**Kick-off: self-driving warning triangle for the safety research car**

Our customer, a car maker's safety research group, wants a warning triangle that drives itself out behind a broken-down car, so that nobody has to walk along the carriageway. Their test drivers need the first units this season; we build five a year. It supplements the approved hand-set triangle, so it need not match that one's size.

**What it must do**
- Live in a box under the rear bumper, 400 x 280 x 150 mm inside, and drive out and home by itself. The box has infrared beacons and two sprung charging contacts, 40 mm apart across the box, for a 14.4 V pack (16.8 V, 2 A at most). The car calls it by 868 MHz radio.
- Be in place 100 m away within 90 s, and be seen by drivers on the way.
- Show a lit red triangle at least 200 mm high, its top at least 300 mm above the road. It must still warn if its lamps fail.
- Run for 3 hours at 20 W average, and still answer after 30 days off charge.
- Climb a 10% slope and cross 5 mm raised road markings.
- Stand and work in a 60 km/h wind, which puts 1.1 N m on the raised sign, taken at its foot.
- Work in rain and spray, from -10 to 40 °C.
- Weigh under 6 kg, so that one hand can lift it.
- Let a bystander stop all motion while the lights stay on; releasing the stop must start nothing. Forcing the sign shut by hand must not break its drive.

**Money and means**
Aim for €8,000 a unit, with no more than €4,000 of tooling in all. The builder is a prototype and small-series shop: it welds, casts, machines, forms sheet and tube, lays up composites, prints plastics and metals, moulds small runs and paints. Foundries, gear cutters, board makers and component dealers are within a week or two.

The designer's answer:

**What the brief comes down to**

- Driving: at 6 kg, a 10% slope takes 5.9 N, rolling about 1.8 N, and a 60 km/h headwind on the raised sign about 10 N. Together that is 17.7 N.
- Raising: the lid, estimated at 0.9 kg and taken at half its reach, needs 0.9 x 9.81 x 0.15 = 1.3 N m. Wind adds 1.1 N m.
- Energy: 20 W x 3 h = 60 Wh.

**1. A triangle as long as the robot**

The sign is the robot's lid. It lies flat in the box and rises 85° about the leading end. A frame of folding bars would pack smaller, but needs a joint and wiring at each corner.

A hinge behind the driven wheels would have to clear a 55 mm wheel radius and its own 6 mm shaft radius. In the same length the triangle would shrink from 245 to 184 mm, too small. So lid and driven wheels share one axis, 55 mm above the road. The lid's cheeks stand outside the wheels. Their outline sits 12 mm above the axis and 9 mm toward the tip, so they clear the road by 10 mm shut and 8 mm raised.

**2. One axis, two jobs**

A 12 mm steel tube turns the lid. It runs in polymer bushes inside two fixed, hollow stainless stub axles, and the wheels turn on those. Wheel bearings are sealed 6804s, chosen for their 20 mm bore. If one wheel carries 35 N, the stub sees 35 x 30 / 1090 = 1 MPa at the side plate.

The shaft is 42CrMo4, bored 6 mm for the lid's cables. Taken as an open tube, 2.2 mm thick and 22 mm round, its flatted and slotted end sees 3 x 5000 / (22 x 2.2²) = 141 MPa when the clutch slips at 5 N m; the steel takes several times that.

**3. Drive without room on the axle**

Two 102 mm gearmotors don't fit end to end between plates 130 mm apart, and the lid shaft has the axis. They lie behind it, one above the other with 3.8 mm between their cases. Each drives its wheel through a 9 mm toothed belt, 1:1 over 40-tooth pulleys.

- Needed: 17.7 x 0.055 / 2 = 0.49 N m a wheel. Available: 0.5 rated, 1.2 peak.
- A 5 mm edge takes up to 35 N x 0.023 m = 0.8 N m a wheel, within the peak.
- 260 rpm on 110 mm tyres gives 1.5 m/s.
- Spring-applied brakes hold 1.5 N m a wheel.

**4. Following wheels in 50 mm pods**

The robot steers by the speed difference of its driven wheels, so the other two must slip sideways. A castor that swivels in a 50 mm pod has a wheel of about 35 mm, and needs a push equal to nearly its whole load to climb 5 mm. A 90 mm omni wheel needs half its load.

Both omni wheels sit on a 12 mm square aluminium rocker, pivoted in the middle. It swings 2° each way, so all four wheels bear with 5.9 mm under one of these two.

**5. Raising the sign and holding it**

A self-locking worm gearmotor gives 1.35 N m at 10 rpm. Steel spur gears, 20 and 40 teeth, make that 2.5 N m after losses and 30°/s, against 2.4 N m needed. The worm holds the lid without current.

A slip clutch, set to 5 N m, keeps the spur teeth to 5 / 0.02 = 250 N. That is about 250 / (8 x 1 x 0.32) = 98 MPa, against a yield of over 300 MPa for C45. A collar on the shaft meets a steel sleeve at the raised end; rubber buffers take the shut end.

**6. Light, and warning without light**

Two rings of LEDs shine through an opal red acrylic border, and white ones through the field inside it. Translucent retroreflective film on the border returns headlamp light when the lamps are dark. Amber lamps in the pods' shoulders mark the robot while it drives.

**7. Shells at five a year**

One injection mould for a shell this size would take more than the whole tooling budget. The shells are therefore sintered in PA12 and painted, which also gives bosses, laps and wheel housings without tools.

The frame is laser-cut aluminium: two identical 5 mm side plates on a 2 mm floor, with a 2 mm tray for the boards. The tyres need a shaped mould.

**8. Water, heat and power**

- Full sealing would need gaskets round every wheel opening. Instead each driven wheel has its own housing, top and front seams are lapped, and the belly drains through two holes.
- The computer's 7 W passes through a silicone pad into the floor plate.
- Four lithium-ion cells give 14.4 V x 5 Ah = 72 Wh, behind a 10 A fuse. The pack leaves through a belly hatch.
- Asleep, controller and radio draw 5 mA.
- The stop button drops a relay that cuts the motors and lets the brakes close. The lamps are fed separately, and a latch prevents a restart.
- One camera in the nose finds the beacons, one in the barrel sees the road with the lid shut, and one is in the lid.

**Cables**

Body cables run over the boards, along the side plates and over the floor. The two lid cables enter the hollow shaft with a slack loop each and end in spring-pin connectors at the hubs, so the lid comes off as a unit. Battery and stop-button leads have loops for unplugging.

**Making**

- Sintered PA12: lid, bodies, hatch, cradle, wheel arches.
- Laser-cut: frame sheets, stop collar, acrylic lenses and film.
- Turned: stub axles, rims, pulleys, support pins, clutch hub.
- Sawn bar or tube: rocker, its beam, cheek hubs, cross shaft.
- Hobbed: two spur gears. Printed resin: amber lenses.
- Bought: motors, belts, bearings, bushes, omni wheels, battery, computer, cameras, radio, satellite receiver.

**Assembly and service**

1. Fit stub axle and drive motor to the left plate; slide in shaft, clutch, lid drive and collar.
2. Add rocker and right plate, then screw the floor under both.
3. Fit tray and boards.
4. Fit belts, wheels and circlips. Tension each belt by sliding its motor; a key reaches the screws through the pulley.
5. Fit support wheels, arches, lamps and hubs.
6. Fit the belly while the top is open, then upper body and barrel cover.
7. Close the wired lid on the bench and screw it to the hubs. The battery goes in last.

**Check against the brief**

- Box: met; 380 x 260 x 137.5 mm, 10 mm free at each end and side.
- Contacts: met; pads 40 mm apart. Docking to be tested.
- 100 m in 90 s: 67 s by calculation; navigation and radio range to be tested.
- Seen on the way: amber lamps fitted; visibility to be tested.
- Triangle: met; 245 mm high, top at about 334 mm.
- Lamp failure: film fitted; visibility to be tested.
- 3 hours at 20 W: 3.6 h on nominal capacity; cold to be tested. The pack must still give 60 / 72 = 83% at -10 °C, or be enlarged.
- 30 days: met by calculation, 5 Ah / 5 mA = 1000 h, or 42 days from full.
- Slope: torque met in calm air, with 7.7 x 0.055 / 2 = 0.21 N m a wheel. Into the full headwind the rated torque is just used up; that and wet grip are to be tested.
- 5 mm markings: met square on; the lowest point, a cheek of the raised lid, is 8 mm up. Met at a slant by calculation: with one driven wheel raised, the opposite pod sinks by 115 x 5 / 200 = 2.9 mm, and its sole, 10 mm up, keeps 10 - 2.9 = 7.1 mm. A sole 7 mm up would keep 4.1 mm, and could scrape or catch and strand the robot in the carriageway. The cheek on that side sinks by 30 x 5 / 200 = 0.8 mm, to 7.2 mm. The higher soles bare more of the omni wheels to spray; to be tested.
- Wind: hinge torque met for the short lift, 2.4 N m against a 4 N m peak. The rated 2.5 N m leaves only 4% on an estimated lid, which has to be weighed. Standing is to be tested: at 4.5 kg the centre of mass must lie 1.65 N m / 44 N = 37 mm behind the driven axle.
- Rain and temperature: to be tested. The shells aren't sealed. Missed in frost: charging stops below 0 °C, so a spent pack stays flat in the box and the robot won't come when called. Before release, a heating foil on the pack, fed from the charging contacts through a thermostat and a thermal fuse, must warm it first; its power, within their 2 A, and the longer charging time have to be worked out. The model has no heating foil yet.
- Mass: 4.5 kg budgeted, about 5.1 kg estimated from the parts; to be weighed.
- Stop: relay, brakes and latch are laid out for it; to be tested.
- Sign forced shut: the clutch slips at 5 N m; to be tested. Not shown for the worm gearbox, which then sees 5 / 2 = 2.5 N m and is rated 1.35: its maker must confirm that load, or the clutch be set lower. Forced further open, the stop takes the load and nothing slips; what shaft and collar screws stand there is still to be calculated.
- Cost: not costed. Before release the unit must be priced against €8,000, and the tooling, tyre mould included, against €4,000. Sintered shells, identical side plates, laser-cut sheet and bought drives serve it.
- Also to be tested: the single M3 set screw in each motor pulley, which carries the 1.5 N m braking torque. If its grip falls short, the pulley needs a second screw or a flatted bore.

design.py (build123d, millimetres) builds the pieces and their assembly, and ends with product, the parts list, where each made piece names the folder of its shop programs. Its other words: bodies: what moves as one, the first standing still; joins: how the copies of a body hold; joints: a tree, each at 0 in the pose drawn; stops: copies that meet at the end of a range; couples: gears, screws, belts and cables; rolls: how it runs on the floor; cables: drawn only; order: each copy with the way it comes from, and how far; show: about six seconds of the product at work; along: threaded on before the wire is fixed; yearly: how many are made in a year; spec: the ratings, loads, sizes and flows of such a product; drives: what moves each axis; tools: tool points with their payload. Part 1 of 3:

FILE: design.py
"""Self-driving warning triangle: a black carrier on four hidden wheels, and a white lid with a lit triangle that rises about the drive axle."""

import math
from bisect import bisect
from functools import cache
from itertools import accumulate

from build123d import *


# ---- Axes. x runs toward the hinge end, which leads on the way out; +y is the left side.
AXLE_Z = 55                         # lid and drive wheels share this axis
LID_OPEN, LID_RANGE = 10, 85
SUPPORT_X, SUPPORT_Z = -262, 45     # axis of the support wheels
SIDES = (1, -1)
SEAM, GAP = 0.5, 1.5                # between shells; between lid and body

# ---- Lid, lying shut, from its axis
CHEEK_C, CHEEK_R, CHEEK_IN, HALF_WIDTH = (-9, 12), 57, 113, 130
FACE_Z, EDGE_Z, EDGE_R = 82, 48, 8
BROW_X, BROW_R, KNEE_R = -31, 95, 68
DOME_R, BLEND_R, FLANK_ANGLE, TIP_REACH, TIP_R = 310, 40, 27, 294, 16
HOLLOW_X = -135                     # where the flank's lower edge starts down toward the cheek
LIP_ANGLE, LIP_R = 70, 64.5
FACE_WALL, FLANK_WALL = 3, 4.5
BORDER = (-283, -28, 112, 7)        # triangles: apex x, base x, half base, corner radius
FIELD = (-217, -60, 70, 5)
BACK_WINDOW = (-232, -96, 58, 5)
LENS_T, LEDGE, LENS_PLAY = 2, 2.5, 0.4
FILM_T = 0.5                        # retroreflective, on the border
STRIP, STRIP_TILT = [(-11.5, -104), (11.5, -98), (11.5, 98), (-11.5, 104)], 17.5   # on the brow, so far from its top
STATUS_X, STATUS_SIZE = 5.5, (6, 24)
LID_WINDOW_X, LID_WINDOW_D = 0.5, 9  # for the camera behind the strip
BACK_Z, BACK_T = 60, 2.5            # the lid's back cover
BACK_SCREWS = [(-282, 0), (-175, 58), (-175, -58), (-62, 106), (-62, -106)]
BACK_HOLE = 3.3                     # wide for M2.5, as cover and lid are both sintered
BUFFERS = [(-264, 9), (-264, -9)]
SIGN_Z, SIGN_SCREWS = 67.5, [(-242, 0), (-66, 66), (-66, -66)]
SHELF_C, SHELF_TILT, LID_CAMERA_Y, LID_CAMERA_PITCH = (-3, 69), 12, -68, 40

# ---- Body. Rows: x, half width, bottom, top, fullness above and below the widest line.
HULL = [(-262, 122, -1, 118, 3.8, 6), (-240, 121, 3, 120, 3.7, 6), (-222, 118, 14, 121, 3.7, 5), (-208, 114, 28, 121, 3.8, 4.5),
        (-195, 112, 33, 121, 3.9, 4.5), (-170, 111, 34, 121, 4, 4.5), (-130, 110, 35, 120, 4, 4.5), (-90, 110, 36, 116, 4, 4.5), (-40, 110, 36, 108, 4, 4.5)]
NOSE_X, NOSE_CORNER, WIDEST_Z, POD_CLEARANCE, WALL = -320, 22, 62, 10, 2.5
BARREL = [(25, 20), (48, 31), (58.5, 55), (57.5, 76), (43.5, 99.5), (22, 113.5), (0, 117.5)]  # the front half of its section, 4 or more clear of the tyres above the seam
BARREL_BACK = [(-35, 20), (-54, 27), (-61, 42), (-61, 68), (-42, 101)]    # inside the body and behind the cheeks
BARREL_Y, BARREL_WALL, BARREL_SEAM_Z, COVER_X = 111.5, 2, 75, -59
LAP, LAP_T, HOUSING_Y, HOUSING_Z, SCRAPER_X = 4, 1.5, 88, 50, (BARREL_BACK[2][0], COVER_X)    # laps at the seams; walls of the drive wheels' housings
SCRAPER_Z = 38                      # the scrapers' blunt lower edge
POD_SEAM, POD_SEAM_SIZE = (-216, 25, 92), (1, 0.8)              # x, from z, to z; width, depth
SCOOP_AT, SCOOP_TURN, SCOOP_SIZE = (-189, 87, 124), (0, 3, 9), (50, 10)    # a spindle that dips 1 into the shoulder: half length, radius
DECK_Z = AXLE_Z + EDGE_Z - GAP      # floor of the hollow that takes the lid
DECK_RAMP = (-90, 92)
HUMP = [(-118, 60), (-118, 95), (-88, 110), (0, 110), (0, 60)]  # over the upper motor
HUMP_Y, HUMP_TOP = 93.5, HUMP[2][1]
BELLY_Z, BELLY_TOP, BELLY_Y, TUB_Y = 20, 50, 100, 76
BLISTER_X, BLISTER_Y, BLISTER_Z = -104, 92.5, 25                # under the left belt
BULKHEAD_X, HATCH_SIZE = (-206, -204), (100, 128)               # ahead of the support wheels; under the battery
AMBER_BARS = [((-292, 80), (-214, 80), 10), ((-284, 97), (-214, 96), 6)]  # from, to, width
NOSE_CAMERA_Z, WINDOW_X, WINDOW_D = 76, -315, 18
FRONT_CAMERA_Z, FRONT_WINDOW_X = 50, 55
STOP_AT, SWITCH_AT, SWITCH_WELL, PANEL_D = (-315.5, 42, 70), (-140, 86.5, 43), 20.5, 16
DRAINS, DRAIN_D = [(-232, 0), (-44, 0)], 4
PADS, PAD_SIZE, PAD_PITCH = [(-274, 20), (-274, -20)], (20, 12, 4), 14
PAD_SEAT, PAD_TOP = BELLY_Z + 3, BELLY_Z + 4.8

# ---- Frame
FLOOR_Z, FLOOR_T, FLOOR_Y, FRAME_X = 25, 2, 71.5, (-293, 30)
FLOOR_TONGUE = (29, 60)             # it carries the front camera: outer face, top
FLOOR_TOP = FLOOR_Z + FLOOR_T
PLATE_Y, PLATE_T = 65, 5
PLATE_OUT, PLATE_MID = PLATE_Y + PLATE_T, PLATE_Y + PLATE_T / 2
COVER_SEAT, DECK_SEAT, ARCH_SEAT, LAMP_SEAT = 97, 88, 99, 101.5
PLATE_OUTLINE = [(FRAME_X[0], FLOOR_TOP), (FRAME_X[1], FLOOR_TOP), (46, 43), (46, 78), (27, COVER_SEAT), (-62, COVER_SEAT), (-71, 104.5), (-84, 104.5), (-100, DECK_SEAT),
                 (-200, DECK_SEAT), (-214, ARCH_SEAT), (-284, ARCH_SEAT), (FRAME_X[0], 88)]
PLATE_WINDOWS = [(-132, 56, 56, 42), (-187, 57, 38, 48), (-38, 44, 24, 22), (-35, 80, 17, 20)]  # x, z, length, height
FLOOR_WINDOWS = [(-14, 0, 42, 92), (-72, 0, 40, 84), (-273, 0, 26, 88)]
FLOOR_SCREWS, COVER_SCREWS, DECK_SCREWS = (-275, -167, -80, -2), (10, -22), (-115, -160)
BELLY_SCREWS = [(x, s * 57) for x in (-205, -60, 2) for s in SIDES]
NOSE_SCREWS = [(-284, s * 58) for s in SIDES]
M3_CLEAR, M25_CLEAR, PRESS_HOLE, HEAD_ROOM, M25_HEAD_ROOM = 3.4, 2.9, 4.2, 6.4, 5.6

# ---- Wheels and belts
TYRE_D, RIM_D, TYRE_Y, TYRE_W = 2 * AXLE_Z, 96, 92, 16
WHEEL_BEARING, SUPPORT_BEARING = (20, 32, 7, 23.8), (8, 22, 7, 12.5)  # 6804 and 608: bore, outside, width, inner ring
STUB_PILOT, STUB_PCD, STUB_FLANGE, STUB_SHOULDER, STUB_LENGTH = 23, 33, 4, 27.5, 47
STUB_GROOVE = (19, STUB_SHOULDER + 2 * WHEEL_BEARING[2], 1.3)    # DIN 471, 20 x 1.2
SHAFT_BUSH, MESH_BUSH, PINION_BUSH, TAIL_BUSH = (12, 14, 10, 20), (12, 14, 4, 20), (10, 12, 4, 18), (6, 8, 6, 12)  # bore, outside, length, flange
BUSH_D, BUSH_SEAT, BUSH_FLANGE, BUSH_PRESS, BUSH_PLAY = SHAFT_BUSH[1], 10.8, 1, 0.06, 0.02
STUB_OUTSIDE = [(19, STUB_LENGTH), (19.99, STUB_LENGTH - 0.5), (19.99, STUB_SHOULDER), (22.4, STUB_SHOULDER), (22.98, STUB_SHOULDER - 0.3), (22.98, 0),
                (41, 0), (42, -0.5), (42, 0.5 - STUB_FLANGE), (41, -STUB_FLANGE)]
STUB_INSIDE = [(15, STUB_LENGTH), (BUSH_D, STUB_LENGTH - 0.5), (BUSH_D, STUB_LENGTH - BUSH_SEAT), (12.5, STUB_LENGTH - BUSH_SEAT), (12.5, 0.5 - STUB_FLANGE), (13.5, -STUB_FLANGE)]
RIM_SEAT = WHEEL_BEARING[1] - 0.02  # N7
RIM_BOSS, RIM_LIP = 2, 1.5          # the rim's z runs inboard from its outer face
RIM_OUTSIDE = [(51, TYRE_W + RIM_BOSS), (52, TYRE_W + RIM_BOSS - 0.5), (52, TYRE_W), (RIM_D - 1, TYRE_W), (RIM_D, TYRE_W - 0.5), (RIM_D, 0.5), (RIM_D - 1, 0)]
RIM_INSIDE = [(33, TYRE_W + RIM_BOSS), (RIM_SEAT, TYRE_W + RIM_BOSS - 0.5), (RIM_SEAT, RIM_LIP), (29, RIM_LIP), (29, 0.4), (29.8, 0)]
SPOKES, SPOKE_SLOT = 6, (36, 17, 26)                             # slots: radius, width, degrees
PULLEY_PCD, PULLEY_SCREWS, RIM_SINK = 44, 3, 4.5
PULLEY_TEETH, PULLEY_D, GROOVE_D, GROOVE_R, PULLEY_W, BELT_Y = 40, 37.44, 2.2, 18.6, 10.5, 74.5  # HTD 3M
PULLEY_BLANK, TOOTH_LEAD = 41, 0.7
WHEEL_PULLEY_OUTSIDE = [(31.2, -7.5), (RIM_SEAT - 0.03, -7.1), (RIM_SEAT - 0.03, -5), (51, -5), (52, -4.5), (52, -0.5), (51, 0), (PULLEY_BLANK, 0), (PULLEY_BLANK, PULLEY_W)]
WHEEL_PULLEY_INSIDE = [(27, -7.5), (26, -7), (26, PULLEY_W - 0.5), (27, PULLEY_W)]
MOTOR_PULLEY_OUTSIDE = [(14, 16), (15, 15.5), (15, PULLEY_W), (PULLEY_BLANK, PULLEY_W), (PULLEY_BLANK, 0), (43, 0), (44, -0.5), (44, -1.5), (43, -2)]
MOTOR_PULLEY_SCREW, KEY_WINDOW = 13.2, (13.4, 5, 50)             # a key reaches the motor's screws through the pulley: radius, width, degrees
BELT_CENTRES, BELT_ANGLE, BELT_W, BELT_T = 75, {1: 180, -1: 160}, 9, 1.2
MOTOR_TRAVEL = (-2.5, 0.5)          # slid in, it gives 5 of spare belt; riding over the teeth takes 3.8
MOTOR_OFFSET, MOTOR_PCD, MOTOR_HOLES, MOTOR_L = 7, 31, (120, 240), 102  # 37 mm gear motor
MOTOR_SHAFT, MOTOR_FLAT = 6, 2.5
OMNI_Y, OMNI_W, OMNI_ROLLERS = 73.5, 22, 8
ROCKER_SIDE, ROCKER_Y, ROCKER_SWING, ROCKER_PLAY = 12, 70.5, 2, 0.2    # square bar, half length, degrees each way, beside it in its slots
BEAM_SIZE, BEAM_GAP, BEAM_PITCH, BEAM_TAP = (6, 16), 2, 9, (8, 10)
PIVOT = (6, 20)                     # ISO 2338
BEAM_BORE, ROCKER_BORE = PIVOT[0] - 0.02, PIVOT[0] + 0.05
SHIELD_SIZE = (15, 24, 1)
PIN_Y = ROCKER_Y + SHIELD_SIZE[2]
PIN_CLIP, PIN_COLLAR = (6, OMNI_Y + OMNI_W - PIN_Y, 0.75), OMNI_Y - PIN_Y    # DIN 6799, 6
PIN_FLATS, PIN_THREAD, PIN_TAP = 10, -3.5, (17, 20)              # in the rocker: depth of the thread and of the drill
PIN_OUTSIDE = [(7.2, 26), (7.99, 25.6), (7.99, PIN_COLLAR), (12, PIN_COLLAR), (12, 0), (7.97, 0), (7.97, PIN_THREAD + 0.2), (8, PIN_THREAD), (8, -15.2), (6.4, -16)]
ARCH_C, ARCH_R, ARCH_Y, ARCH_LOW, ARCH_SKIRT = (SUPPORT_X, SUPPORT_Z + 2), 50.5, BELLY_Y - SEAM, 34, 52

# ---- Lid drive
SHAFT_D, SHAFT_BORE, SHAFT_PLAY, SHAFT_FLATS, FLAT_RUN_OUT, LEAD_IN = 12, 6, 0.04, 10.4, 3, 0.4
SHAFT_R = (SHAFT_D - SHAFT_PLAY) / 2
HUB_PLAY = 0.1                      # of the milled socket on the shaft's flats; the set screw takes it up
HUB_Y, HUB_SIZE, HUB_SCREW_X, HUB_GROOVE, CABLE_WAY = CHEEK_IN + 0.1, (40, 20, 8), 14, 6, 5
CONTACT_SIZE, CONTACT_H, CONTACT_SPIGOT = (10, HUB_GROOVE), (4, 7), 1.2    # the hinge's connector; heights of its socket and its plug
SHAFT_END = HUB_Y + HUB_SIZE[2]
CABLE_IN, SLOT_W, SLEEVE_Y = {1: -14, -1: -26}, 4, (-37, -3)     # where the cable for each cheek enters the shaft
SHAFT_SLOTS = [sorted(ends) for s in SIDES for ends in ((CABLE_IN[s] - 3 * s, CABLE_IN[s] + 7 * s), (s * (HUB_Y + 0.5), s * (SHAFT_END + 5)))]
MODULE, GEAR_TEETH, PINION_TEETH, BACKLASH, GEAR_Y, GEAR_W = 1, 40, 20, 0.08, 39, 8
PINION_AT = (18, AXLE_Z + 24)
CLUTCH_Y, CLUTCH_SCREW, CLUTCH_SEAT = GEAR_Y - 1, -5.5, 16      # face of the clutch's flange
CLUTCH_OUTSIDE = [(14.6, 22), (CLUTCH_SEAT, 21.3), (CLUTCH_SEAT, 12), (CLUTCH_SEAT - 0.04, 11.8), (CLUTCH_SEAT - 0.04, 0), (31, 0), (32, -0.5), (32, -2), (31, -2.5), (23, -2.5), (23, -9.5), (22, -10)]
CLUTCH_D, CLUTCH_FLATS, CLUTCH_FLATS_Z, PRESSURE_T, LOCKNUT_T = 32, 14.4, 9.5, 2, 4
CLUTCH_THREAD, DISC_SPRING_T, DISC_SPRING_H, DISC_SPRING_PRESS = 12, 0.8, 1.3, 0.3
WORM_PLATE_Y, WORM_PLATE_T = 22, 3
PINION_ENDS, PINION_FLOAT = (WORM_PLATE_Y + 0.5 - GEAR_Y, PLATE_OUT - 0.5 - GEAR_Y), 0.2
PINION_SHOULDERS = (WORM_PLATE_Y + PINION_BUSH[2] + PINION_FLOAT - GEAR_Y, PLATE_Y - BUSH_FLANGE - PINION_FLOAT - GEAR_Y)
PINION_HEAD = [(9.2, PINION_ENDS[0]), (PINION_BUSH[0] - SHAFT_PLAY, PINION_ENDS[0] + 0.4), (PINION_BUSH[0] - SHAFT_PLAY, PINION_SHOULDERS[0]), (15, PINION_SHOULDERS[0]),
               (16, PINION_SHOULDERS[0] + 0.5), (16, -0.5)]
PINION_TAIL = [(10, GEAR_W + 0.5), (10, PINION_SHOULDERS[1] - 0.5), (9, PINION_SHOULDERS[1]), (TAIL_BUSH[0] - SHAFT_PLAY, PINION_SHOULDERS[1]),
               (TAIL_BUSH[0] - SHAFT_PLAY, PINION_ENDS[1] - 0.4), (5.2, PINION_ENDS[1])]
PINION_SCREW, PINION_BORE = -7, (2.5, 5)                        # where the reamer and the drill's point end
WORM_HOLES = [(9, 9), (9, -9), (-24, 9), (-24, -9)]             # about the output of a 46 x 32 worm gearbox
WORM_POSTS = [(39, 72), (31, 44), (-28, 63)]
COLLAR_Y, COLLAR_T, COLLAR_R, LUG_R, LUG_W, MAGNET_ANGLE, LUG_ANGLE, MAGNET_SEAT = -52, 8, 13.5, 26, 8, 135, 55, 4.1
STOP_D, STOP_L = 8, 21
DOG_D, DOG_L, DOG_HOLE, DOG_HOLES_Y = 3.5, 2.5, 3.6, (CLUTCH_Y + CLUTCH_SCREW, COLLAR_Y + COLLAR_T / 2)  # ISO 4028, M5
HINGE_BOARD_Y, HINGE_SCREWS, HINGE_SENSOR_R = -57, [(-13, 33), (13, 33)], 14
SWITCH_LEAD = 8                     # degrees by which each end switch stands beyond its stop, as it trips on the edge of the magnet's field

# ---- Electrics
BOARD_T, STANDOFF_H = 1.6, 6
BATTERY_X, BATTERY_Z, BATTERY_SIZE, BATTERY_PLAY, CRADLE_H, FOAM_T = -143, 30, (73, 88, 23), 0.8, 14, 6
LEAD_AT, LEAD_WAY = (11, 49.5, 15), (48, 122)    # the mouth of the battery's socket; the notches at its ends, for plug and fingers
XT30_SIZE, XT30_NOSE, XT30_PROUD, XT30_PITCH, PLUG_GRIP = (10.2, 5.2), (8.4, 3.6, 5), 11, 5, 0.04
TRAY_Z, TRAY_T, TRAY_Y, TRAY_X, TRAY_BEND = 57, 2, 54, (-104, -287), 2
TRAY_TOP = TRAY_Z + TRAY_T
TRAY_WINDOW = (-229, 0, 54, 60)
TONGUE_Y, TONGUE_Z, CAMERA_PITCH, CAMERA_CABLE_HOLE, CAMERA_STANDOFF = 20, 86, 28, 10, 6
CRADLE_POSTS = [(BATTERY_X + x, s * 49.5) for x in (-30, 30) for s in SIDES]
TRAY_POSTS = [(-251, s * 49) for s in SIDES]
BOARD_Z = TRAY_TOP + STANDOFF_H
MOTION_AT, MOTION_SIZE, POWER_AT, POWER_SIZE, BOARD_MARGIN = (-144, 0), (76, 92), (-217, 0), (64, 92), 4
COMPUTER_AT, COMPUTER_PITCH, SPREADER, THERMAL_PAD_T = (-217, 22), (49, 58), (36, 40, 5), 1.5
USB_Y, USB_PORTS, USB_NOSE, USB_PROUD = -53.5, [(-18, 13.6), (0, 5.6), (0, 13.6), (-18, 5.6)], (12, 4.5, 8), 20
COMPUTER_SOCKETS = {"supply": (22, -16, 6, 12.4, 7), "serial": (22, 14, 4.5, 8, 6)}    # x, y, length, width, height
MODULE_AT, MODULE_PITCH = [(-269, 34), (-269, -34)], 30          # satellite receiver, radio
LAMP_X, LAMP_SIZE, LAMP_PITCH, LAMP_OFFSET = -250, (60, 14), 52, 3.5
CLIPS, CLIP_SIZE = [(-46, -52), (-92, -57)], (10, 12, 6)
# Sockets, from the middle of their board
MOTION_SOCKETS = {"left motor": (30, -22), "right motor": (30, 0), "lid motor": (31, 22), "computer": (2, 41), "left lamp": (-11, 41), "receiver": (-23, 41),
                  "lid lamps": (19, -41), "hinge": (3, -41), "right lamp": (-10, -41), "radio": (-22, -41), "drive supply": (-31, 22), "logic supply": (-33, -6)}
POWER_SOCKETS = {"battery": (16.5, 38.5), "switch": (-17, 41), "drive supply": (25, 2), "logic supply": (27, -27), "stop": (-27, 22), "charge": (-27, -2), "computer": (0, -41)}
SIGN_SOCKETS = {"feed": (-42, 94), "status": (-38.5, 16)}    # on its underside
LAMP_SOCKET, HINGE_SOCKET = (0, 3.2), (20.6, 31.6)


def polar(r, angle, centre=(0, 0)):
    return (centre[0] + r * math.cos(math.radians(angle)), centre[1] + r * math.sin(math.radians(angle)))


def heading(a, b):
    return math.degrees(math.atan2(b[1] - a[1], b[0] - a[0]))


def grid(centre, dx, dy):
    return [(centre[0] + i * dx / 2, centre[1] + j * dy / 2) for i in SIDES for j in SIDES]


def board_holes(size, centre=(0, 0)):
    return grid(centre, size[0] - 2 * BOARD_MARGIN, size[1] - 2 * BOARD_MARGIN)


AXLE = (0, AXLE_Z)
UP, DOWN = (Align.CENTER, Align.CENTER, Align.MIN), (Align.CENTER, Align.CENTER, Align.MAX)
MOTOR_AT = {s: polar(BELT_CENTRES, BELT_ANGLE[s], AXLE) for s in SIDES}   # the left motor lies below the right one, so that both take the same belt
MOTOR_TURN = {s: BELT_ANGLE[s] + 90 * s for s in SIDES}
MOTOR_SCREWS = {s: [polar(MOTOR_PCD / 2, MOTOR_TURN[s] + a, polar(MOTOR_OFFSET, MOTOR_TURN[s], MOTOR_AT[s])) for a in MOTOR_HOLES] for s in SIDES}
BEAM_X = SUPPORT_X - ROCKER_SIDE / 2 - BEAM_GAP - BEAM_SIZE[0] / 2
BEAM_SCREWS = [(BEAM_X, SUPPORT_Z + k * BEAM_PITCH / 2) for k in SIDES]
ROCKER_SLOT = (ROCKER_SIDE + 2 * ROCKER_PLAY, ROCKER_SIDE / math.cos(math.radians(ROCKER_SWING)) + 2 * PLATE_OUT * math.tan(math.radians(ROCKER_SWING)))
PAD_SCREWS = [(x + k * PAD_PITCH / 2, y) for x, y in PADS for k in SIDES]
STUB_SCREWS = [polar(STUB_PCD / 2, a, AXLE) for a in range(45, 360, 90)]
LID_STOP_AT = polar(LUG_R, LUG_ANGLE - LID_RANGE - math.degrees(math.asin((LUG_W + STOP_D) / 2 / LUG_R)), AXLE)
HATCH_SCREWS = grid((BATTERY_X, 0), 88, 50)
HINGE_POSTS = [(x, AXLE_Z + z) for x, z in HINGE_SCREWS]
LAMP_SCREWS = [LAMP_X + k * LAMP_PITCH / 2 for k in SIDES]
MODULE_SCREWS = [(x, y + k * MODULE_PITCH / 2) for x, y in MODULE_AT for k in SIDES]
COMPUTER_SCREWS = grid(COMPUTER_AT, *COMPUTER_PITCH)
BOARD_SCREWS = board_holes(MOTION_SIZE, MOTION_AT) + board_holes(POWER_SIZE, POWER_AT)
BROW_C = (BROW_X, FACE_Z - BROW_R)
STRIP_PLANE = Plane(Location((BROW_C[0], 0, BROW_C[1]), (0, STRIP_TILT, 0))).offset(BROW_R - LENS_T)
SHELF = Plane((SHELF_C[0], 0, SHELF_C[1]), x_dir=(0, 1, 0), z_dir=(math.sin(math.radians(SHELF_TILT)), 0, math.cos(math.radians(SHELF_TILT))))
SHELF_SCREWS = [(k * LAMP_PITCH / 2, LAMP_OFFSET) for k in SIDES] + [(LID_CAMERA_Y + k * LID_CAMERA_PITCH / 2, 0) for k in SIDES]


# ======== The lid's form

def across(sketch, half):
    """A side view, drawn in x and z, run across the robot to half on each side."""
    with BuildPart() as prism:
        extrude(Plane.XZ.offset(-half) * sketch, 2 * half, dir=(0, -1, 0))
    return prism.part


def triangle(sizes, grow=0):
    apex, base, half, radius = sizes
    angle = math.atan2(half, base - apex)
    apex, base = apex - grow / math.sin(angle), base + grow
    with BuildSketch() as sketch:
        Polygon((apex, 0), (base, (apex - base) * math.tan(angle)), (base, (base - apex) * math.tan(angle)), align=None)
        fillet(sketch.vertices(), max(radius + grow, 1))
    return sketch.sketch


@cache
def lid_plan(grow=0):
    """Dome, flank and tip, turned about the middle of the cheeks."""
    flank = math.radians(FLANK_ANGLE)
    tip_c, dome_c = (TIP_REACH - TIP_R, 0), (0, HALF_WIDTH - DOME_R)
    reach = tip_c[0] * math.sin(flank) + TIP_R - BLEND_R - dome_c[1] * math.cos(flank)
    turn = 90 - math.degrees(flank - math.acos(reach / (DOME_R - BLEND_R)))
    blend_c = polar(DOME_R - BLEND_R, turn, dome_c)
    left = [(0, HALF_WIDTH + grow), polar(BLEND_R + grow, turn, blend_c), polar(BLEND_R + grow, 90 - FLANK_ANGLE, blend_c), polar(TIP_R + grow, 90 - FLANK_ANGLE, tip_c)]
    right = [(x, -y) for x, y in left]
    with BuildPart() as plan:
        with BuildSketch(Plane((CHEEK_C[0], 0, CHEEK_C[1]))):
            with BuildLine():
                for s, p in zip(SIDES, (left, right)):
                    RadiusArc(p[0], p[1], s * (DOME_R + grow))
                    RadiusArc(p[1], p[2], s * (BLEND_R + grow))
                    Line(p[2], p[3])
                ThreePointArc(left[3], (TIP_REACH + grow, 0), right[3])
                Line(left[0], right[0])
            make_face()
        revolve(axis=Axis((CHEEK_C[0], 0, CHEEK_C[1]), (0, 1, 0)))
    return plan.part


def lid_side(grow=0):
    """Seen from the side: flat face, brow, knee, round cheek, and the hollow curve up to the flank's lower edge."""
    r, low, far = CHEEK_R + grow, EDGE_Z - grow, NOSE_X - 10
    span, to_brow, to_cheek = math.dist(BROW_C, CHEEK_C), BROW_R - KNEE_R, KNEE_R - CHEEK_R
    turn = heading(BROW_C, CHEEK_C) + math.degrees(math.acos((span ** 2 + to_brow ** 2 - to_cheek ** 2) / (2 * span * to_brow)))
    brow_end, knee_end = polar(BROW_R + grow, turn, BROW_C), polar(r, heading(polar(to_brow, turn, BROW_C), CHEEK_C), CHEEK_C)
    throat = polar(r, 205, CHEEK_C)
    with BuildSketch() as side:
        with BuildLine():
            Polyline((HOLLOW_X, low), (far, low), (far, FACE_Z + grow), (BROW_X, FACE_Z + grow))
            RadiusArc((BROW_X, FACE_Z + grow), brow_end, BROW_R + grow)
            RadiusArc(brow_end, knee_end, KNEE_R + grow)
            ThreePointArc(knee_end, polar(r, -90, CHEEK_C), throat)
            Bezier(throat, polar(35, 115, throat), (-70 - grow, low), (HOLLOW_X, low))
        make_face()
    return side.sketch


def strip_outline(grow=0):
    with BuildSketch() as outline:
        Polygon(*STRIP, align=None)
        offset(amount=grow - 1.5, kind=Kind.INTERSECTION)
        offset(amount=1.5)
    return outline.sketch


def status_outline(grow=0):
    with BuildSketch() as outline:
        with Locations((STATUS_X, 0)):
            RectangleRounded(STATUS_SIZE[0] + 2 * grow, STATUS_SIZE[1] + 2 * grow, 2 + grow)
    return outline.sketch


def brow_skin(outline, top, bottom):
    """What an outline cuts from the brow, between two depths under its face."""
    with BuildPart() as skin:
        extrude(STRIP_PLANE * outline, 8, dir=STRIP_PLANE.z_dir, both=True)
        add(across(lid_side(-top), HALF_WIDTH), mode=Mode.INTERSECT)
        add(across(lid_side(-bottom), HALF_WIDTH), mode=Mode.SUBTRACT)
    return skin.part


def lid_room():
    """All that is hollow in the lid: the room under the face, the dishes of the cheeks, and the way for the barrel between them."""
    with BuildSketch() as inside:
        add(lid_side(-FACE_WALL))
        Polygon(polar(LIP_R - 1, LIP_ANGLE + 2.5), polar(LIP_R - 1, LIP_ANGLE - 1), polar(90, LIP_ANGLE - 1), polar(90, LIP_ANGLE + 2.5), align=None, mode=Mode.SUBTRACT)
    with BuildSketch() as tunnel:
        Circle(LIP_R)
        Polygon((NOSE_X, 70), (NOSE_X, -80), (90, -80), polar(100, LIP_ANGLE), (0, 0), (-20, 70), align=None)
    with BuildPart() as room:
        add(across(inside.sketch, HALF_WIDTH))
        add(across(tunnel.sketch, CHEEK_IN))
        add(lid_plan(-FLANK_WALL), mode=Mode.INTERSECT)
        with BuildSketch(Plane.XY.offset(FACE_Z - LENS_T - 2)):    # frame under the lenses
            add(triangle(BORDER, 2))
        extrude(amount=3, mode=Mode.SUBTRACT)
        with Locations(*[(x, y, BACK_Z + BACK_T) for x, y in BACK_SCREWS]):
            Cylinder(4, FACE_Z - BACK_Z, align=UP, mode=Mode.SUBTRACT)
        with Locations(*[(0, s * (CHEEK_IN + 10), -HUB_SIZE[1] / 2) for s in SIDES]):    # pads round the hubs and their connectors
            Box(HUB_SIZE[0] + 8, 20, HUB_SIZE[1] + 10, align=UP, mode=Mode.SUBTRACT)
            Box(CONTACT_SIZE[0] + 6, 20, HUB_SIZE[1] + sum(CONTACT_H) + 2.5, align=UP, mode=Mode.SUBTRACT)
    return room.part


def make_lid_shell():
    with BuildPart() as lid:
        add(across(lid_side(), HALF_WIDTH + 10))
        add(lid_plan(), mode=Mode.INTERSECT)
        flanks = [f for f in lid.faces() if f.geom_type in (GeomType.SPHERE, GeomType.TORUS, GeomType.CONE)]
        rims = [e for f in lid.faces() if f not in flanks for e in f.edges()]
        fillet([e for f in flanks for e in f.edges() if e in rims], EDGE_R)
        add(lid_room(), mode=Mode.SUBTRACT)
        with BuildSketch(Plane.XY.offset(FACE_Z - LENS_T)):         # rebate for border and field
            add(triangle(BORDER, LENS_PLAY))
        extrude(amount=LENS_T + 1, mode=Mode.SUBTRACT)
        with BuildSketch(Plane.XY.offset(FACE_Z - 6)):              # their windows, with a rib between, on three spokes
            add(triangle(BORDER, -LEDGE))
            add(triangle(FIELD, LEDGE), mode=Mode.SUBTRACT)
            for y in (0, 1, -1):
                a, b = [Vector(t[1], y * t[2]) if y else Vector(t[0], 0) for t in (FIELD, BORDER)]
                with Locations((a + b) / 2):
                    Rectangle((b - a).length + 24, 4, rotation=math.degrees(math.atan2((b - a).Y, (b - a).X)), mode=Mode.SUBTRACT)
            add(triangle(FIELD, -LEDGE))
        extrude(amount=6, mode=Mode.SUBTRACT)
        add(brow_skin(strip_outline(LENS_PLAY), -1, LENS_T), mode=Mode.SUBTRACT)
        add(brow_skin(strip_outline(-1.5), -1, FACE_WALL + 0.5), mode=Mode.SUBTRACT)
        with Locations(*[(x, y, BACK_Z + BACK_T) for x, y in BACK_SCREWS]):
            Cylinder(1.75, 7, align=UP, mode=Mode.SUBTRACT)
        for s in SIDES:     # the hubs slide up into the cheeks, and are screwed from below
            middle = s * (HUB_Y + HUB_SIZE[2] / 2)
            with Locations((0, middle, HUB_SIZE[1] / 2)):
                Box(HUB_SIZE[0] + 2 * SEAM, HUB_SIZE[2] + 2 * SEAM, 80, align=DOWN, mode=Mode.SUBTRACT)
                Box(CONTACT_SIZE[0] + 2 * LENS_PLAY, HUB_SIZE[2] + 2 * SEAM, sum(CONTACT_H), align=UP, mode=Mode.SUBTRACT)
                Box(CABLE_WAY, HUB_SIZE[2] + 2 * SEAM, sum(CONTACT_H) + 4, align=UP, mode=Mode.SUBTRACT)
                with GridLocations(2 * HUB_SCREW_X, 0, 2, 1):
                    Cylinder(2, 7.5, align=UP, mode=Mode.SUBTRACT)
    return lid.part


def make_lid_back():
    with BuildSketch() as side:
        Circle(LIP_R + 2)
        Polygon((NOSE_X, BACK_Z), (0, BACK_Z), (0, BACK_Z + BACK_T), (NOSE_X, BACK_Z + BACK_T), align=None)
        Circle(LIP_R, mode=Mode.SUBTRACT)
        Polygon((NOSE_X, BACK_Z), (BACK_Z / math.tan(math.radians(LIP_ANGLE + 4)), BACK_Z), polar(80, LIP_ANGLE + 4), (NOSE_X, 80), align=None, mode=Mode.INTERSECT)
    with BuildPart() as back:
        add(across(side.sketch, CHEEK_IN - SEAM))
        add(lid_plan(-FLANK_WALL - SEAM), mode=Mode.INTERSECT)
        with BuildSketch(Plane.XY.offset(BACK_Z)):
            add(triangle(BACK_WINDOW))
            with Locations(*BACK_SCREWS):
                Circle(BACK_HOLE / 2)
        extrude(amount=BACK_T, mode=Mode.SUBTRACT)
        with Locations(*[(x, y, BACK_Z) for x, y in BUFFERS]):
            Cylinder(5.5, BACK_Z - (DECK_Z - AXLE_Z + 3), align=DOWN)
        with Locations(*[(x, y, SIGN_Z) for x, y in SIGN_SCREWS]):
            Cylinder(3.75, SIGN_Z - BACK_Z - 1, align=DOWN)
            Cylinder(1.75, 5.5, align=DOWN, mode=Mode.SUBTRACT)
        with Locations(SHELF):
            with Locations(*SHELF_SCREWS):
                Cylinder(3, 4, align=DOWN)
                Cylinder(1.5, 8, align=DOWN, mode=Mode.SUBTRACT)
    return back.part


def border_outline():
    return triangle(BORDER) - triangle(FIELD, LENS_PLAY / 2)


def field_outline():
    return triangle(FIELD, -LENS_PLAY / 2)


def back_lens_outline():
    return triangle(BACK_WINDOW, 3)


def window_outline(d):
    with BuildSketch() as disc:
        Circle(d / 2)
    return disc.sketch


def flat(outline, thickness):
    with BuildPart() as sheet:
        extrude(outline, thickness, dir=(0, 0, 1))
    return sheet.part


def make_red_border():
    """Opal red, to spread the light of the two rows of LEDs behind it."""
    return flat(border_outline(), LENS_T)


def make_reflective_film():
    """Translucent microprismatic sheeting: it passes the lamps' light, and returns a headlamp's when they are dark."""
    return flat(border_outline(), FILM_T)


def make_white_field():
    return flat(field_outline(), LENS_T)


def make_back_lens():
    return flat(back_lens_outline(), LENS_T)


def make_camera_window():
    return flat(window_outline(WINDOW_D), LENS_T)


def make_lid_window():
    return flat(window_outline(LID_WINDOW_D), LENS_T)


def dark_strip_outline():
    return strip_outline() - status_outline(LENS_PLAY) - Pos(LID_WINDOW_X, LID_CAMERA_Y) * window_outline(LID_WINDOW_D + LENS_PLAY)


def make_dark_strip():
    return brow_skin(dark_strip_outline(), 0, LENS_T)


def make_status_lens():
    """It stands through the strip, on a flange that is bonded behind it."""
    with BuildPart() as lens:
        add(brow_skin(status_outline(), -0.3, LENS_T + 0.5))
        add(brow_skin(status_outline(1.2), LENS_T + 0.1, LENS_T + 1))
    return lens.part


# ======== The body's form

def hull_section(x, half, bottom, top, full_above, full_below):
    edges = []
    for high, power in ((top - WIDEST_Z, full_above), (bottom - WIDEST_Z, full_below)):
        turns = [k * math.pi / 400 for k in range(401)]
        rise = [math.sin(t) ** (2 / power) if 0 < k < 400 else 0 for k, t in enumerate(turns)]
        fine = [Vector(x, half * math.copysign(abs(math.cos(t)) ** (2 / power), math.cos(t)), WIDEST_Z + high * r) for t, r in zip(turns, rise)]
        run = [0, *accumulate((b - a).length for a, b in zip(fine, fine[1:]))]
        marks = [k / 16 - 0.1 * math.sin(k * math.pi / 8) for k in range(17)]    # closer together round the shoulders
        spots = [(bisect(run, m * run[-1]) - 1, m * run[-1]) for m in marks[1:-1]]
        points = [fine[0], *(fine[i] + (fine[i + 1] - fine[i]) * ((s - run[i]) / (run[i + 1] - run[i])) for i, s in spots), fine[-1]]
        edges.append(Edge.make_spline(points, [Vector(0, 0, math.copysign(run[-1], way * high)) for way in SIDES], parameters=marks, scale=False))
    return Wire(edges)


def even(rows, count=36):
    """Rows at even steps, on curves that pass through the given ones and never overshoot them."""
    steps = [math.hypot(b[0] - a[0], max(abs(v - u) for u, v in zip(a[1:4], b[1:4]))) for a, b in zip(rows, rows[1:])]
    rates = [[(v - u) / h for u, v in zip(a, b)] for a, b, h in zip(rows, rows[1:], steps)]
    slopes = [rates[0], *([2 * p * q / (p + q) if p * q > 0 else 0 for p, q in zip(a, b)] for a, b in zip(rates, rates[1:])), rates[-1]]
    for i in range(count):
        s, k = i * sum(steps) / (count - 1), 0
        while k < len(steps) - 1 and s > steps[k]:
            s, k = s - steps[k], k + 1
        t, h = s / steps[k], steps[k]
        yield [(1 + 2 * t) * (1 - t) ** 2 * a + t * (1 - t) ** 2 * h * p + t * t * (3 - 2 * t) * b + t * t * (t - 1) * h * q for a, b, p, q in zip(rows[k], rows[k + 1], slopes[k], slopes[k + 1])]


@cache
def hull(wall=0):
    """Nose, pods and waist in one loft; with wall, the room inside it."""
    def inset(k, i):
        a, b = HULL[max(k - 1, 0)], HULL[min(k + 1, len(HULL) - 1)]
        return wall * math.hypot(1, (b[i] - a[i]) / (b[0] - a[0]))
    rows = [(r[0], r[1] - inset(k, 1), r[2] + inset(k, 2), r[3] - inset(k, 3), *r[4:]) for k, r in enumerate(HULL)]
    x, half, bottom, top, *full = rows[0]
    arc = [polar(1, a) for a in range(10, 90, 10)]
    nose = [(x - (x - NOSE_X - wall) * c / arc[0][0], half - (NOSE_CORNER - wall) * (1 - s) ** 1.5, WIDEST_Z + (bottom - WIDEST_Z) * s, WIDEST_Z + (top - WIDEST_Z) * s * (1.3 - 0.3 * s ** 2) ** 0.8, *full) for c, s in arc]
    return Solid.make_loft([hull_section(*row) for row in even(nose + rows)])


def slab(xs, ys, zs):
    return Solid.make_box(xs[1] - xs[0], ys[1] - ys[0], zs[1] - zs[0], Plane((xs[0], ys[0], zs[0])))


def lid_hollow(wall):
    """The hollow in the deck that the shut lid lies in."""
    with BuildSketch() as side:
        Polygon((NOSE_X, DECK_Z - wall), (HOLLOW_X, DECK_Z - wall), (DECK_RAMP[0], DECK_RAMP[1] - wall), (0, DECK_RAMP[1] - wall), (0, 150), (NOSE_X, 150), align=None)
    with BuildPart() as hollow:
        add(across(side.sketch, HALF_WIDTH + 10))
        add(Pos(0, 0, AXLE_Z) * lid_plan(GAP + 0.5 + wall), mode=Mode.INTERSECT)
    return hollow.part


def barrel(wall):
    def inset(points):
        return [polar(math.dist(AXLE, at) - wall, heading(AXLE, at), AXLE) for at in points]
    low = BELLY_Z + WALL * bool(wall)
    front, back = [(BARREL[0][0], low), *inset(BARREL[1:])], [(BARREL_BACK[0][0], low), *inset(BARREL_BACK[1:])]
    with BuildSketch() as side:
        with BuildLine():
            Spline(*front, tangents=((1, 0.1), (-1, 0)), tangent_scalars=(1, 1))
            ThreePointArc(front[-1], back[4], back[3])
            Line(back[3], back[2])
            ThreePointArc(*back[2::-1])
            Line(back[0], front[0])
        make_face()
    with BuildPart() as drum:
        add(across(side.sketch, BARREL_Y - wall))
    return drum.part


def hump(wall):
    with BuildSketch() as side:
        Polygon(*HUMP, align=None)
        fillet([v for v in side.vertices() if v.X < 0 and v.Y > HUMP[0][1]], 15)
        offset(amount=-wall)
    return across(side.sketch, HUMP_Y - wall)


def tub(wall, x, left, right, z):
    with BuildPart() as pan:
        add(slab((x + wall, 0), (wall - right, left - wall), (z + wall, BELLY_TOP + 5)))
        fillet([e for e in pan.edges() if e.center().X < -1 and e.center().Z < BELLY_TOP + 4], 6 - wall)
    return pan.part


@cache
def body_outside():
    with BuildPart() as body:
        add(hull())
        add(lid_hollow(0), mode=Mode.SUBTRACT)
        add(slab((NOSE_X - 5, 0), (-BELLY_Y, BELLY_Y), (-10, BELLY_Z)), mode=Mode.SUBTRACT)
        add(slab((NOSE_X - 5, 0), (-HALF_WIDTH, HALF_WIDTH), (-10, POD_CLEARANCE)), mode=Mode.SUBTRACT)
        for form in (barrel(0), hump(0), tub(0, SUPPORT_X, TUB_Y, TUB_Y, BELLY_Z), tub(0, BLISTER_X, BLISTER_Y, 0, BLISTER_Z)):
            add(form)
    return body.part


def nose_seat(y, z, x):
    return Plane((x, y, z), x_dir=(0, 1, 0), z_dir=(-1, 0, 0))


def front_seat(x):
    return Plane((x, 0, FRONT_CAMERA_Z), x_dir=(0, 1, 0), z_dir=(1, 0, 0))


def beside(s, xs, ys, zs):
    """A slab on side s."""
    return slab(xs, sorted(s * y for y in ys), zs)


def shell_wall(s, xs, ys, zs):
    """A wall on side s that ends at the body's skin."""
    return beside(s, xs, ys, zs) & body_outside()


def flange_notch(way):
    """The way for the wheel pulleys' flanges through the housings' walls, open upward or downward."""
    with BuildSketch() as notch:
        SlotCenterPoint((0, AXLE_Z + way * 50), AXLE, WHEEL_PULLEY_OUTSIDE[4][0] + 2 * GAP)
    return across(notch.sketch, TYRE_Y)


@cache
def body_room():
    with BuildPart() as room:
        add(hull(WALL))
        add(lid_hollow(WALL), mode=Mode.SUBTRACT)
        add(slab((NOSE_X - 5, 0), (-OMNI_Y - 1, OMNI_Y + 1), (-10, BELLY_Z + WALL)), mode=Mode.SUBTRACT)
        add(slab((NOSE_X - 5, 0), (-HALF_WIDTH, HALF_WIDTH), (-10, POD_CLEARANCE + WALL)), mode=Mode.SUBTRACT)    # the pods' soles
        for form in (barrel(BARREL_WALL), hump(WALL), tub(WALL, SUPPORT_X - 10, TUB_Y - 0.2, TUB_Y - 0.2, BELLY_Z), tub(WALL, BLISTER_X, BLISTER_Y, 0, BLISTER_Z)):
            add(form)
        # bulkheads against the wheels' spray, bosses and seats stand in the room
        for s in SIDES:
            add(slab(BULKHEAD_X, sorted((s * (FLOOR_Y + SEAM), s * HALF_WIDTH)), (0, 130)), mode=Mode.SUBTRACT)
        for xs, z in ((COVER_SCREWS, COVER_SEAT), (DECK_SCREWS, DECK_SEAT)):
            with Locations(*[(x, s * PLATE_MID, z) for x in xs for s in SIDES]):
                Cylinder(5, 30, align=UP, mode=Mode.SUBTRACT)
        with Locations(*[(x, y, FLOOR_TOP) for x, y in NOSE_SCREWS]):
            Cylinder(4.5, 100, align=UP, mode=Mode.SUBTRACT)
        with Locations(*[(x, y, FLOOR_Z) for x, y in BELLY_SCREWS + NOSE_SCREWS]):
            Cylinder(6, 10, align=DOWN, mode=Mode.SUBTRACT)
        with Locations(*[(x, y, PAD_TOP) for x, y in PADS]):
            Box(PAD_SIZE[0] + 4, PAD_SIZE[1] + 4, 10, align=DOWN, mode=Mode.SUBTRACT)
        with Locations(nose_seat(0, NOSE_CAMERA_Z, WINDOW_X + LENS_T + 1.5), nose_seat(*STOP_AT[1:], STOP_AT[0] + WALL), front_seat(FRONT_WINDOW_X - LENS_T - 1.5)):
            Cylinder(12.5, 20, align=UP, mode=Mode.SUBTRACT)
    return room.part


@cache
def body_shell():
    with BuildPart() as shell:
        add(body_outside())
        add(body_room(), mode=Mode.SUBTRACT)
    return shell.part


def amber_slots(grow, s=1):
    with BuildPart() as slots:
        with BuildSketch(Plane.XY.offset(DECK_SEAT)):
            for (x0, y0), (x1, y1), width in AMBER_BARS:
                SlotCenterPoint(((x0 + x1) / 2, s * (y0 + y1) / 2), (x1 - width / 2, s * y1), width + 2 * grow)
        extrude(amount=40)
    return slots.part


def scoop(s):
    half, radius = SCOOP_SIZE
    with BuildPart() as spindle:
        with BuildSketch():
            with BuildLine():
                ThreePointArc((-half, 0), (0, radius), (half, 0))
                Line((half, 0), (-half, 0))
            make_face()
        revolve(axis=Axis.X)
    return Location((SCOOP_AT[0], s * SCOOP_AT[1], SCOOP_AT[2]), (0, SCOOP_TURN[1], s * SCOOP_TURN[2])) * spindle.part


def pod_seam(s):
    """The groove where the pod meets the waist."""
    (x, *zs), (width, depth) = POD_SEAM, POD_SEAM_SIZE
    return beside(s, (x - width / 2, x + width / 2), (BELLY_Y + 2, HALF_WIDTH), zs) - Pos(0, -s * depth) * hull()


def make_upper_body():
    with BuildPart() as upper:
        add(body_shell())
        add(slab((COVER_X, 70), (-HALF_WIDTH, HALF_WIDTH), (-20, 150)), mode=Mode.SUBTRACT)
        add(slab((NOSE_X - 5, 70), (-BELLY_Y, BELLY_Y), (-20, BELLY_TOP)), mode=Mode.SUBTRACT)
        for s in SIDES:     # the back of each drive wheel's housing scrapes the tyre at 4, and laps the cover's wall
            add(shell_wall(s, SCRAPER_X, (HOUSING_Y + SEAM, HALF_WIDTH), (0, 130)))
            add(beside(s, (SCRAPER_X[0], COVER_X + 2 * LAP), (HOUSING_Y - LAP_T, HOUSING_Y), (BARREL_SEAM_Z + SEAM, HUMP_TOP - WALL - SEAM)))
            add(beside(s, SCRAPER_X, (HOUSING_Y - LAP_T, HOUSING_Y + 1), (BARREL_SEAM_Z + SEAM, HUMP_TOP - 1)))
        add(slab(SCRAPER_X, (-HALF_WIDTH, HALF_WIDTH), (0, SCRAPER_Z)), mode=Mode.SUBTRACT)
        add(slab(SCRAPER_X, (-HUMP_Y, HUMP_Y), (HUMP_TOP - 1, HUMP_TOP + LAP_T)))    # a ridge under the cover's hood
        with Locations(*[(x, y, FLOOR_TOP) for x, y in NOSE_SCREWS]):
            Cylinder(4.5, BELLY_TOP - FLOOR_TOP, align=UP)
            Cylinder(2, 8, align=UP, mode=Mode.SUBTRACT)
        with Locations(*[(x, s * PLATE_MID, DECK_SEAT + 3) for x in DECK_SCREWS for s in SIDES]):
            Cylinder(M25_HEAD_ROOM / 2, 30, align=UP, mode=Mode.SUBTRACT)
            Cylinder(M25_CLEAR / 2, 3, align=DOWN, mode=Mode.SUBTRACT)
        for s in SIDES:
            for form in (amber_slots(LENS_PLAY, s), scoop(s), pod_seam(s)):
                add(form, mode=Mode.SUBTRACT)
        for seat, wide, clear in ((nose_seat(0, NOSE_CAMERA_Z, WINDOW_X + LENS_T), WINDOW_D + 2 * LENS_PLAY, WINDOW_D - 3), (nose_seat(*STOP_AT[1:], STOP_AT[0]), 21, PANEL_D + 0.4)):
            with Locations(seat):
                Cylinder(wide / 2, 15, align=UP, mode=Mode.SUBTRACT)
                Cylinder(clear / 2, 4, align=DOWN, mode=Mode.SUBTRACT)
    return upper.part


def make_barrel_cover():
    with BuildPart() as cover:
        add(body_shell())
        add(slab((NOSE_X - 5, COVER_X + SEAM), (-HALF_WIDTH, HALF_WIDTH), (-20, 150)), mode=Mode.SUBTRACT)
        add(slab((COVER_X, 70), (BARREL_WALL - BARREL_Y, BARREL_Y - BARREL_WALL), (-20, BELLY_TOP + 10)), mode=Mode.SUBTRACT)
        add(slab((0, 70), (BARREL_WALL - BARREL_Y, BARREL_Y - BARREL_WALL), (-20, BARREL_SEAM_Z + SEAM)), mode=Mode.SUBTRACT)
        for s in SIDES:     # the upper half of the wall between each drive wheel and its belt
            add(shell_wall(s, (COVER_X + SEAM, 70), (HOUSING_Y + SEAM, HOUSING_Y + SEAM + LAP_T), (HOUSING_Z, 130)) - flange_notch(-1))
        hood = HUMP_TOP + LAP_T + SEAM    # it sheds rain over the seam to the upper body
        add(slab((COVER_X + SEAM, COVER_X + SEAM + WALL), (-HUMP_Y, HUMP_Y), (HUMP_TOP - 1, hood + 1)))
        add(slab((SCRAPER_X[0] - LAP, COVER_X + SEAM + WALL), (-HUMP_Y, HUMP_Y), (hood, hood + LAP_T)))
        with BuildSketch(Plane.XZ):     # its end walls straddle the stub axles
            SlotCenterPoint((0, 0), AXLE, 30)
        extrude(amount=HALF_WIDTH, both=True, mode=Mode.SUBTRACT)
        with Locations(*[(x, s * PLATE_MID, COVER_SEAT + 3) for x in COVER_SCREWS for s in SIDES]):
            Cylinder(M25_HEAD_ROOM / 2, 30, align=UP, mode=Mode.SUBTRACT)
            Cylinder(M25_CLEAR / 2, 3, align=DOWN, mode=Mode.SUBTRACT)
    return cover.part

def hatch_outline(grow=0):
    with BuildSketch() as outline:
        with Locations((BATTERY_X, 0)):
            RectangleRounded(HATCH_SIZE[0] + 2 * grow, HATCH_SIZE[1] + 2 * grow, 6 + grow)
    return outline.sketch


def make_battery_hatch():
    """Two ribs seat it on the floor plate, and its platform lifts the battery against the foam."""
    with BuildPart() as hatch:
        with BuildSketch(Plane.XY.offset(BELLY_Z)):
            add(hatch_outline())
        extrude(amount=WALL)
        with BuildSketch(Plane.XY.offset(BELLY_Z)):
            for x, y in HATCH_SCREWS[:2]:
                SlotCenterPoint((BATTERY_X, y), (x, y), 10.4)
        extrude(amount=FLOOR_Z - BELLY_Z)
        with BuildSketch(Plane((BATTERY_X, 0, BELLY_Z))):
            RectangleRounded(66, 70, 6)
            RectangleRounded(60, 64, 3, mode=Mode.SUBTRACT)
        extrude(amount=BATTERY_Z - BELLY_Z)
        with Locations(*[(x, y, BELLY_Z + WALL) for x, y in HATCH_SCREWS]):
            Cylinder(HEAD_ROOM / 2, WALL, align=DOWN, mode=Mode.SUBTRACT)
            Cylinder(M3_CLEAR / 2, 3, align=UP, mode=Mode.SUBTRACT)
    return hatch.part


def make_belly():
    well_y, lip = PLATE_OUT - SEAM, BARREL_WALL + SEAM
    with BuildPart() as belly:
        add(body_shell())
        add(slab((NOSE_X - 5, 70), (SEAM - BELLY_Y, BELLY_Y - SEAM), (-20, BELLY_TOP - SEAM)) + slab((0, 70), (-HOUSING_Y, HOUSING_Y), (-20, BARREL_SEAM_Z)), mode=Mode.INTERSECT)
        for outer, top in ((1, BARREL_SEAM_Z), (lip, BARREL_SEAM_Z + LAP)):    # a lip behind the cover's edge
            add((barrel(outer) - barrel(lip + LAP_T)) & slab((0, 70), (-HOUSING_Y, HOUSING_Y), (BARREL_SEAM_Z - LAP, top)))
        for s in SIDES:     # openings for the wheels, and the walls that part them from the inside
            add(beside(s, (SCRAPER_X[0] - SEAM, 70), (HOUSING_Y, HALF_WIDTH), (-20, 130)), mode=Mode.SUBTRACT)
            add(shell_wall(s, (SCRAPER_X[0], 70), (HOUSING_Y - LAP_T, HOUSING_Y), (0, BARREL_SEAM_Z)) - flange_notch(1))
            add(shell_wall(s, (SCRAPER_X[0] - SEAM - LAP_T, SCRAPER_X[0] + 1), (HOUSING_Y - LAP_T, HOUSING_Y), (0, BARREL_BACK[3][1])))
            add(shell_wall(s, (SCRAPER_X[0] - SEAM - LAP_T, SCRAPER_X[0] - SEAM), (HOUSING_Y - LAP_T, HOUSING_Y + LAP), (0, BARREL_BACK[3][1])))
            add(beside(s, (NOSE_X - 5, BULKHEAD_X[0]), (well_y, HALF_WIDTH), (-20, BELLY_TOP)), mode=Mode.SUBTRACT)
            add(shell_wall(s, (NOSE_X, FRAME_X[0] - SEAM), (well_y - LAP_T, well_y), (0, BELLY_TOP - SEAM)))
            add(beside(s, (FRAME_X[0] - 1, BULKHEAD_X[1]), (well_y - 6, well_y), (BELLY_Z + 1, FLOOR_Z - 0.3)))
            with Locations((FLOOR_SCREWS[0], s * PLATE_MID, BELLY_Z + WALL)):
                Cylinder(M25_HEAD_ROOM / 2, WALL, align=UP, mode=Mode.SUBTRACT)
        with Locations(*[(x, y, FLOOR_TOP - 1) for x, y in NOSE_SCREWS]):
            Cylinder(5, 40, align=UP, mode=Mode.SUBTRACT)
        with Locations(*[(x, y, BELLY_Z + WALL) for x, y in BELLY_SCREWS + NOSE_SCREWS]):
            Cylinder(HEAD_ROOM / 2, 5, align=DOWN, mode=Mode.SUBTRACT)
            Cylinder(M3_CLEAR / 2, 3, align=UP, mode=Mode.SUBTRACT)
        for x, y in PADS:   # each pad's seat has a window, in which the terminal lies on the pad itself
            with Locations((x, y, PAD_SEAT)):
                Box(PAD_SIZE[0] + 2 * LENS_PLAY, PAD_SIZE[1] + 2 * LENS_PLAY, 5, align=DOWN, mode=Mode.SUBTRACT)
                Cylinder(3.9, 3, align=UP, mode=Mode.SUBTRACT)
            with Locations((x, y + math.copysign(6, y), PAD_SEAT)):
                Box(4, 8, 3, align=UP, mode=Mode.SUBTRACT)
        with Locations(*[(x, y, PAD_SEAT) for x, y in PAD_SCREWS]):
            Cylinder(M25_CLEAR / 2, 3, align=UP, mode=Mode.SUBTRACT)
        # the main switch is sunk from outside, so that its nut stands free for a box spanner
        add(Solid.make_cylinder(SWITCH_WELL / 2 + 2, 15, Plane((*SWITCH_AT[:2], SWITCH_AT[2] + WALL), z_dir=(0, 0, -1))) & hull())
        with Locations(SWITCH_AT):
            Cylinder(SWITCH_WELL / 2, 12, align=DOWN, mode=Mode.SUBTRACT)
            Cylinder(PANEL_D / 2 + 0.2, WALL, align=UP, mode=Mode.SUBTRACT)
        with Locations(front_seat(FRONT_WINDOW_X - LENS_T)):
            Cylinder(WINDOW_D / 2 + LENS_PLAY, 15, align=UP, mode=Mode.SUBTRACT)
            Cylinder((WINDOW_D - 3) / 2, 4, align=DOWN, mode=Mode.SUBTRACT)
        with BuildSketch(Plane.XY.offset(BELLY_Z)):
            add(hatch_outline(SEAM))
            with Locations(*DRAINS):
                Circle(DRAIN_D / 2)
        extrude(amount=WALL + 1, both=True, mode=Mode.SUBTRACT)
    return belly.part


@cache
def make_left_lens():
    """Two amber bars that stand through the pod's shoulder, on one flange that is bonded inside."""
    (x0, y0), (x1, _), _ = AMBER_BARS[0]
    with BuildPart() as flange:
        add(slab((x0 + 12, x1 + 2), (y0 - 1, AMBER_BARS[1][1][1] + 1), (DECK_SEAT, 130)))
        add(Pos(0, 0, -0.15) * hull(WALL), mode=Mode.INTERSECT)
    with BuildPart() as lens:
        add(amber_slots(0))
        add(Pos(0, 0, 0.5) * hull(), mode=Mode.INTERSECT)
        add(flange.part)
        add(Pos(0, 0, -1.6) * hull(WALL), mode=Mode.SUBTRACT)
    return lens.part


def make_right_lens():
    with BuildPart() as lens:
        mirror(make_left_lens(), Plane.XZ)
    return lens.part


# ======== Frame

def plate_outline():
    """What the laser cuts; seats and threads are drilled afterwards. Both plates are alike, and carry the holes of both sides."""
    with BuildSketch() as plate:
        Polygon(*PLATE_OUTLINE, align=None)
        fillet(plate.vertices(), 3)
        for x, z, length, height in PLATE_WINDOWS:
            with Locations((x, z)):
                RectangleRounded(length, height, 6, mode=Mode.SUBTRACT)
        with Locations((SUPPORT_X, SUPPORT_Z)):    # guides the rocker, and ends its swing
            Rectangle(*ROCKER_SLOT, mode=Mode.SUBTRACT)
        for s in SIDES:     # the motor slides in its slots to tension the belt
            for places, width in ((MOTOR_SCREWS[s], M3_CLEAR + 0.2), ([MOTOR_AT[s]], 12.2)):
                with Locations(*[polar(sum(MOTOR_TRAVEL) / 2, BELT_ANGLE[s], at) for at in places]):
                    SlotCenterToCenter(MOTOR_TRAVEL[1] - MOTOR_TRAVEL[0], width, rotation=BELT_ANGLE[s], mode=Mode.SUBTRACT)
    return plate.sketch


PLATE_REAMED = [(AXLE, STUB_PILOT), (PINION_AT, TAIL_BUSH[1])]
PLATE_DRILLED = [(at, M3_CLEAR) for at in BEAM_SCREWS]
PLATE_TAPPED = [(at, 3) for at in STUB_SCREWS + WORM_POSTS + HINGE_POSTS] + [(LID_STOP_AT, 4)]
PLATE_EDGE_TAPS = ([(x, FLOOR_TOP, 1, 2.5) for x in FLOOR_SCREWS] + [(x, COVER_SEAT, -1, 2.5) for x in COVER_SCREWS] + [(x, DECK_SEAT, -1, 2.5) for x in DECK_SCREWS]
                   + [(x, ARCH_SEAT, -1, 2) for x in LAMP_SCREWS])  # x, z, way in, thread
EDGE_TAP_DEPTH, EDGE_DRILL_DEPTH = 7, 8.5
TAP_DRILL = {2: 1.6, 2.5: 2.05, 3: 2.5, 4: 3.3, 5: 4.2, 8: 6.8}


def tapped_hole(d, thread, depth):
    """A blind tapped hole down from the origin, with its drill's point."""
    r = TAP_DRILL[d] / 2
    return turned([(d, 0), (d, -thread), (2 * r, -thread), (2 * r, -depth), (0, -depth - 0.6 * r)], [(0, 0)])


def make_side_plate():
    with BuildPart() as plate:
        extrude(plate_outline(), PLATE_T, dir=(0, 0, 1))
        for at, d in PLATE_REAMED + PLATE_DRILLED + PLATE_TAPPED:
            with Locations(at):
                Hole(d / 2)
        for x, z, way, d in PLATE_EDGE_TAPS:
            add(Plane((x, z, PLATE_T / 2), z_dir=(0, -way, 0)) * tapped_hole(d, EDGE_TAP_DEPTH, EDGE_DRILL_DEPTH), mode=Mode.SUBTRACT)
    return plate.part


FLOOR_PRESSED = BELLY_SCREWS + HATCH_SCREWS + COMPUTER_SCREWS


def battery_way(play):
    """The battery, seen from below, and a notch at each end for a finger; its plug lies in the left one."""
    with BuildSketch() as way:
        RectangleRounded(BATTERY_SIZE[0] + 2 * play, BATTERY_SIZE[1] + 2 * play, 2)
        RectangleRounded(*LEAD_WAY, 6)
    return way.sketch


TRAY_BEND_X = TRAY_X[1] + TRAY_T + TRAY_BEND    # where the cameras' tongues start to turn up
FLOOR_BEND_X = FLOOR_TONGUE[0] - FLOOR_T - TRAY_BEND


def tongue(bend_x, way, top, camera_z):
    """A camera's tongue, bent up from a sheet that lies on z = 0, with the holes for its standoffs and its cable."""
    outer = TRAY_T + TRAY_BEND
    face, back = bend_x + way * outer, bend_x + way * TRAY_BEND
    with BuildSketch() as side:
        with BuildLine():
            for radius in (outer, TRAY_BEND):
                CenterArc((bend_x, outer), radius, 270, way * 90)
            Line((bend_x, 0), (bend_x, TRAY_T))
            Polyline((face, outer), (face, top), (back, top), (back, outer))
        make_face()
    with BuildPart() as tab:
        add(across(side.sketch, TONGUE_Y))
        with Locations(nose_seat(0, camera_z, face)):
            with GridLocations(CAMERA_PITCH, 0, 2, 1):
                Cylinder(PRESS_HOLE / 2, 3 * TRAY_T, mode=Mode.SUBTRACT)
            Cylinder(CAMERA_CABLE_HOLE / 2, 3 * TRAY_T, mode=Mode.SUBTRACT)
    return tab.part
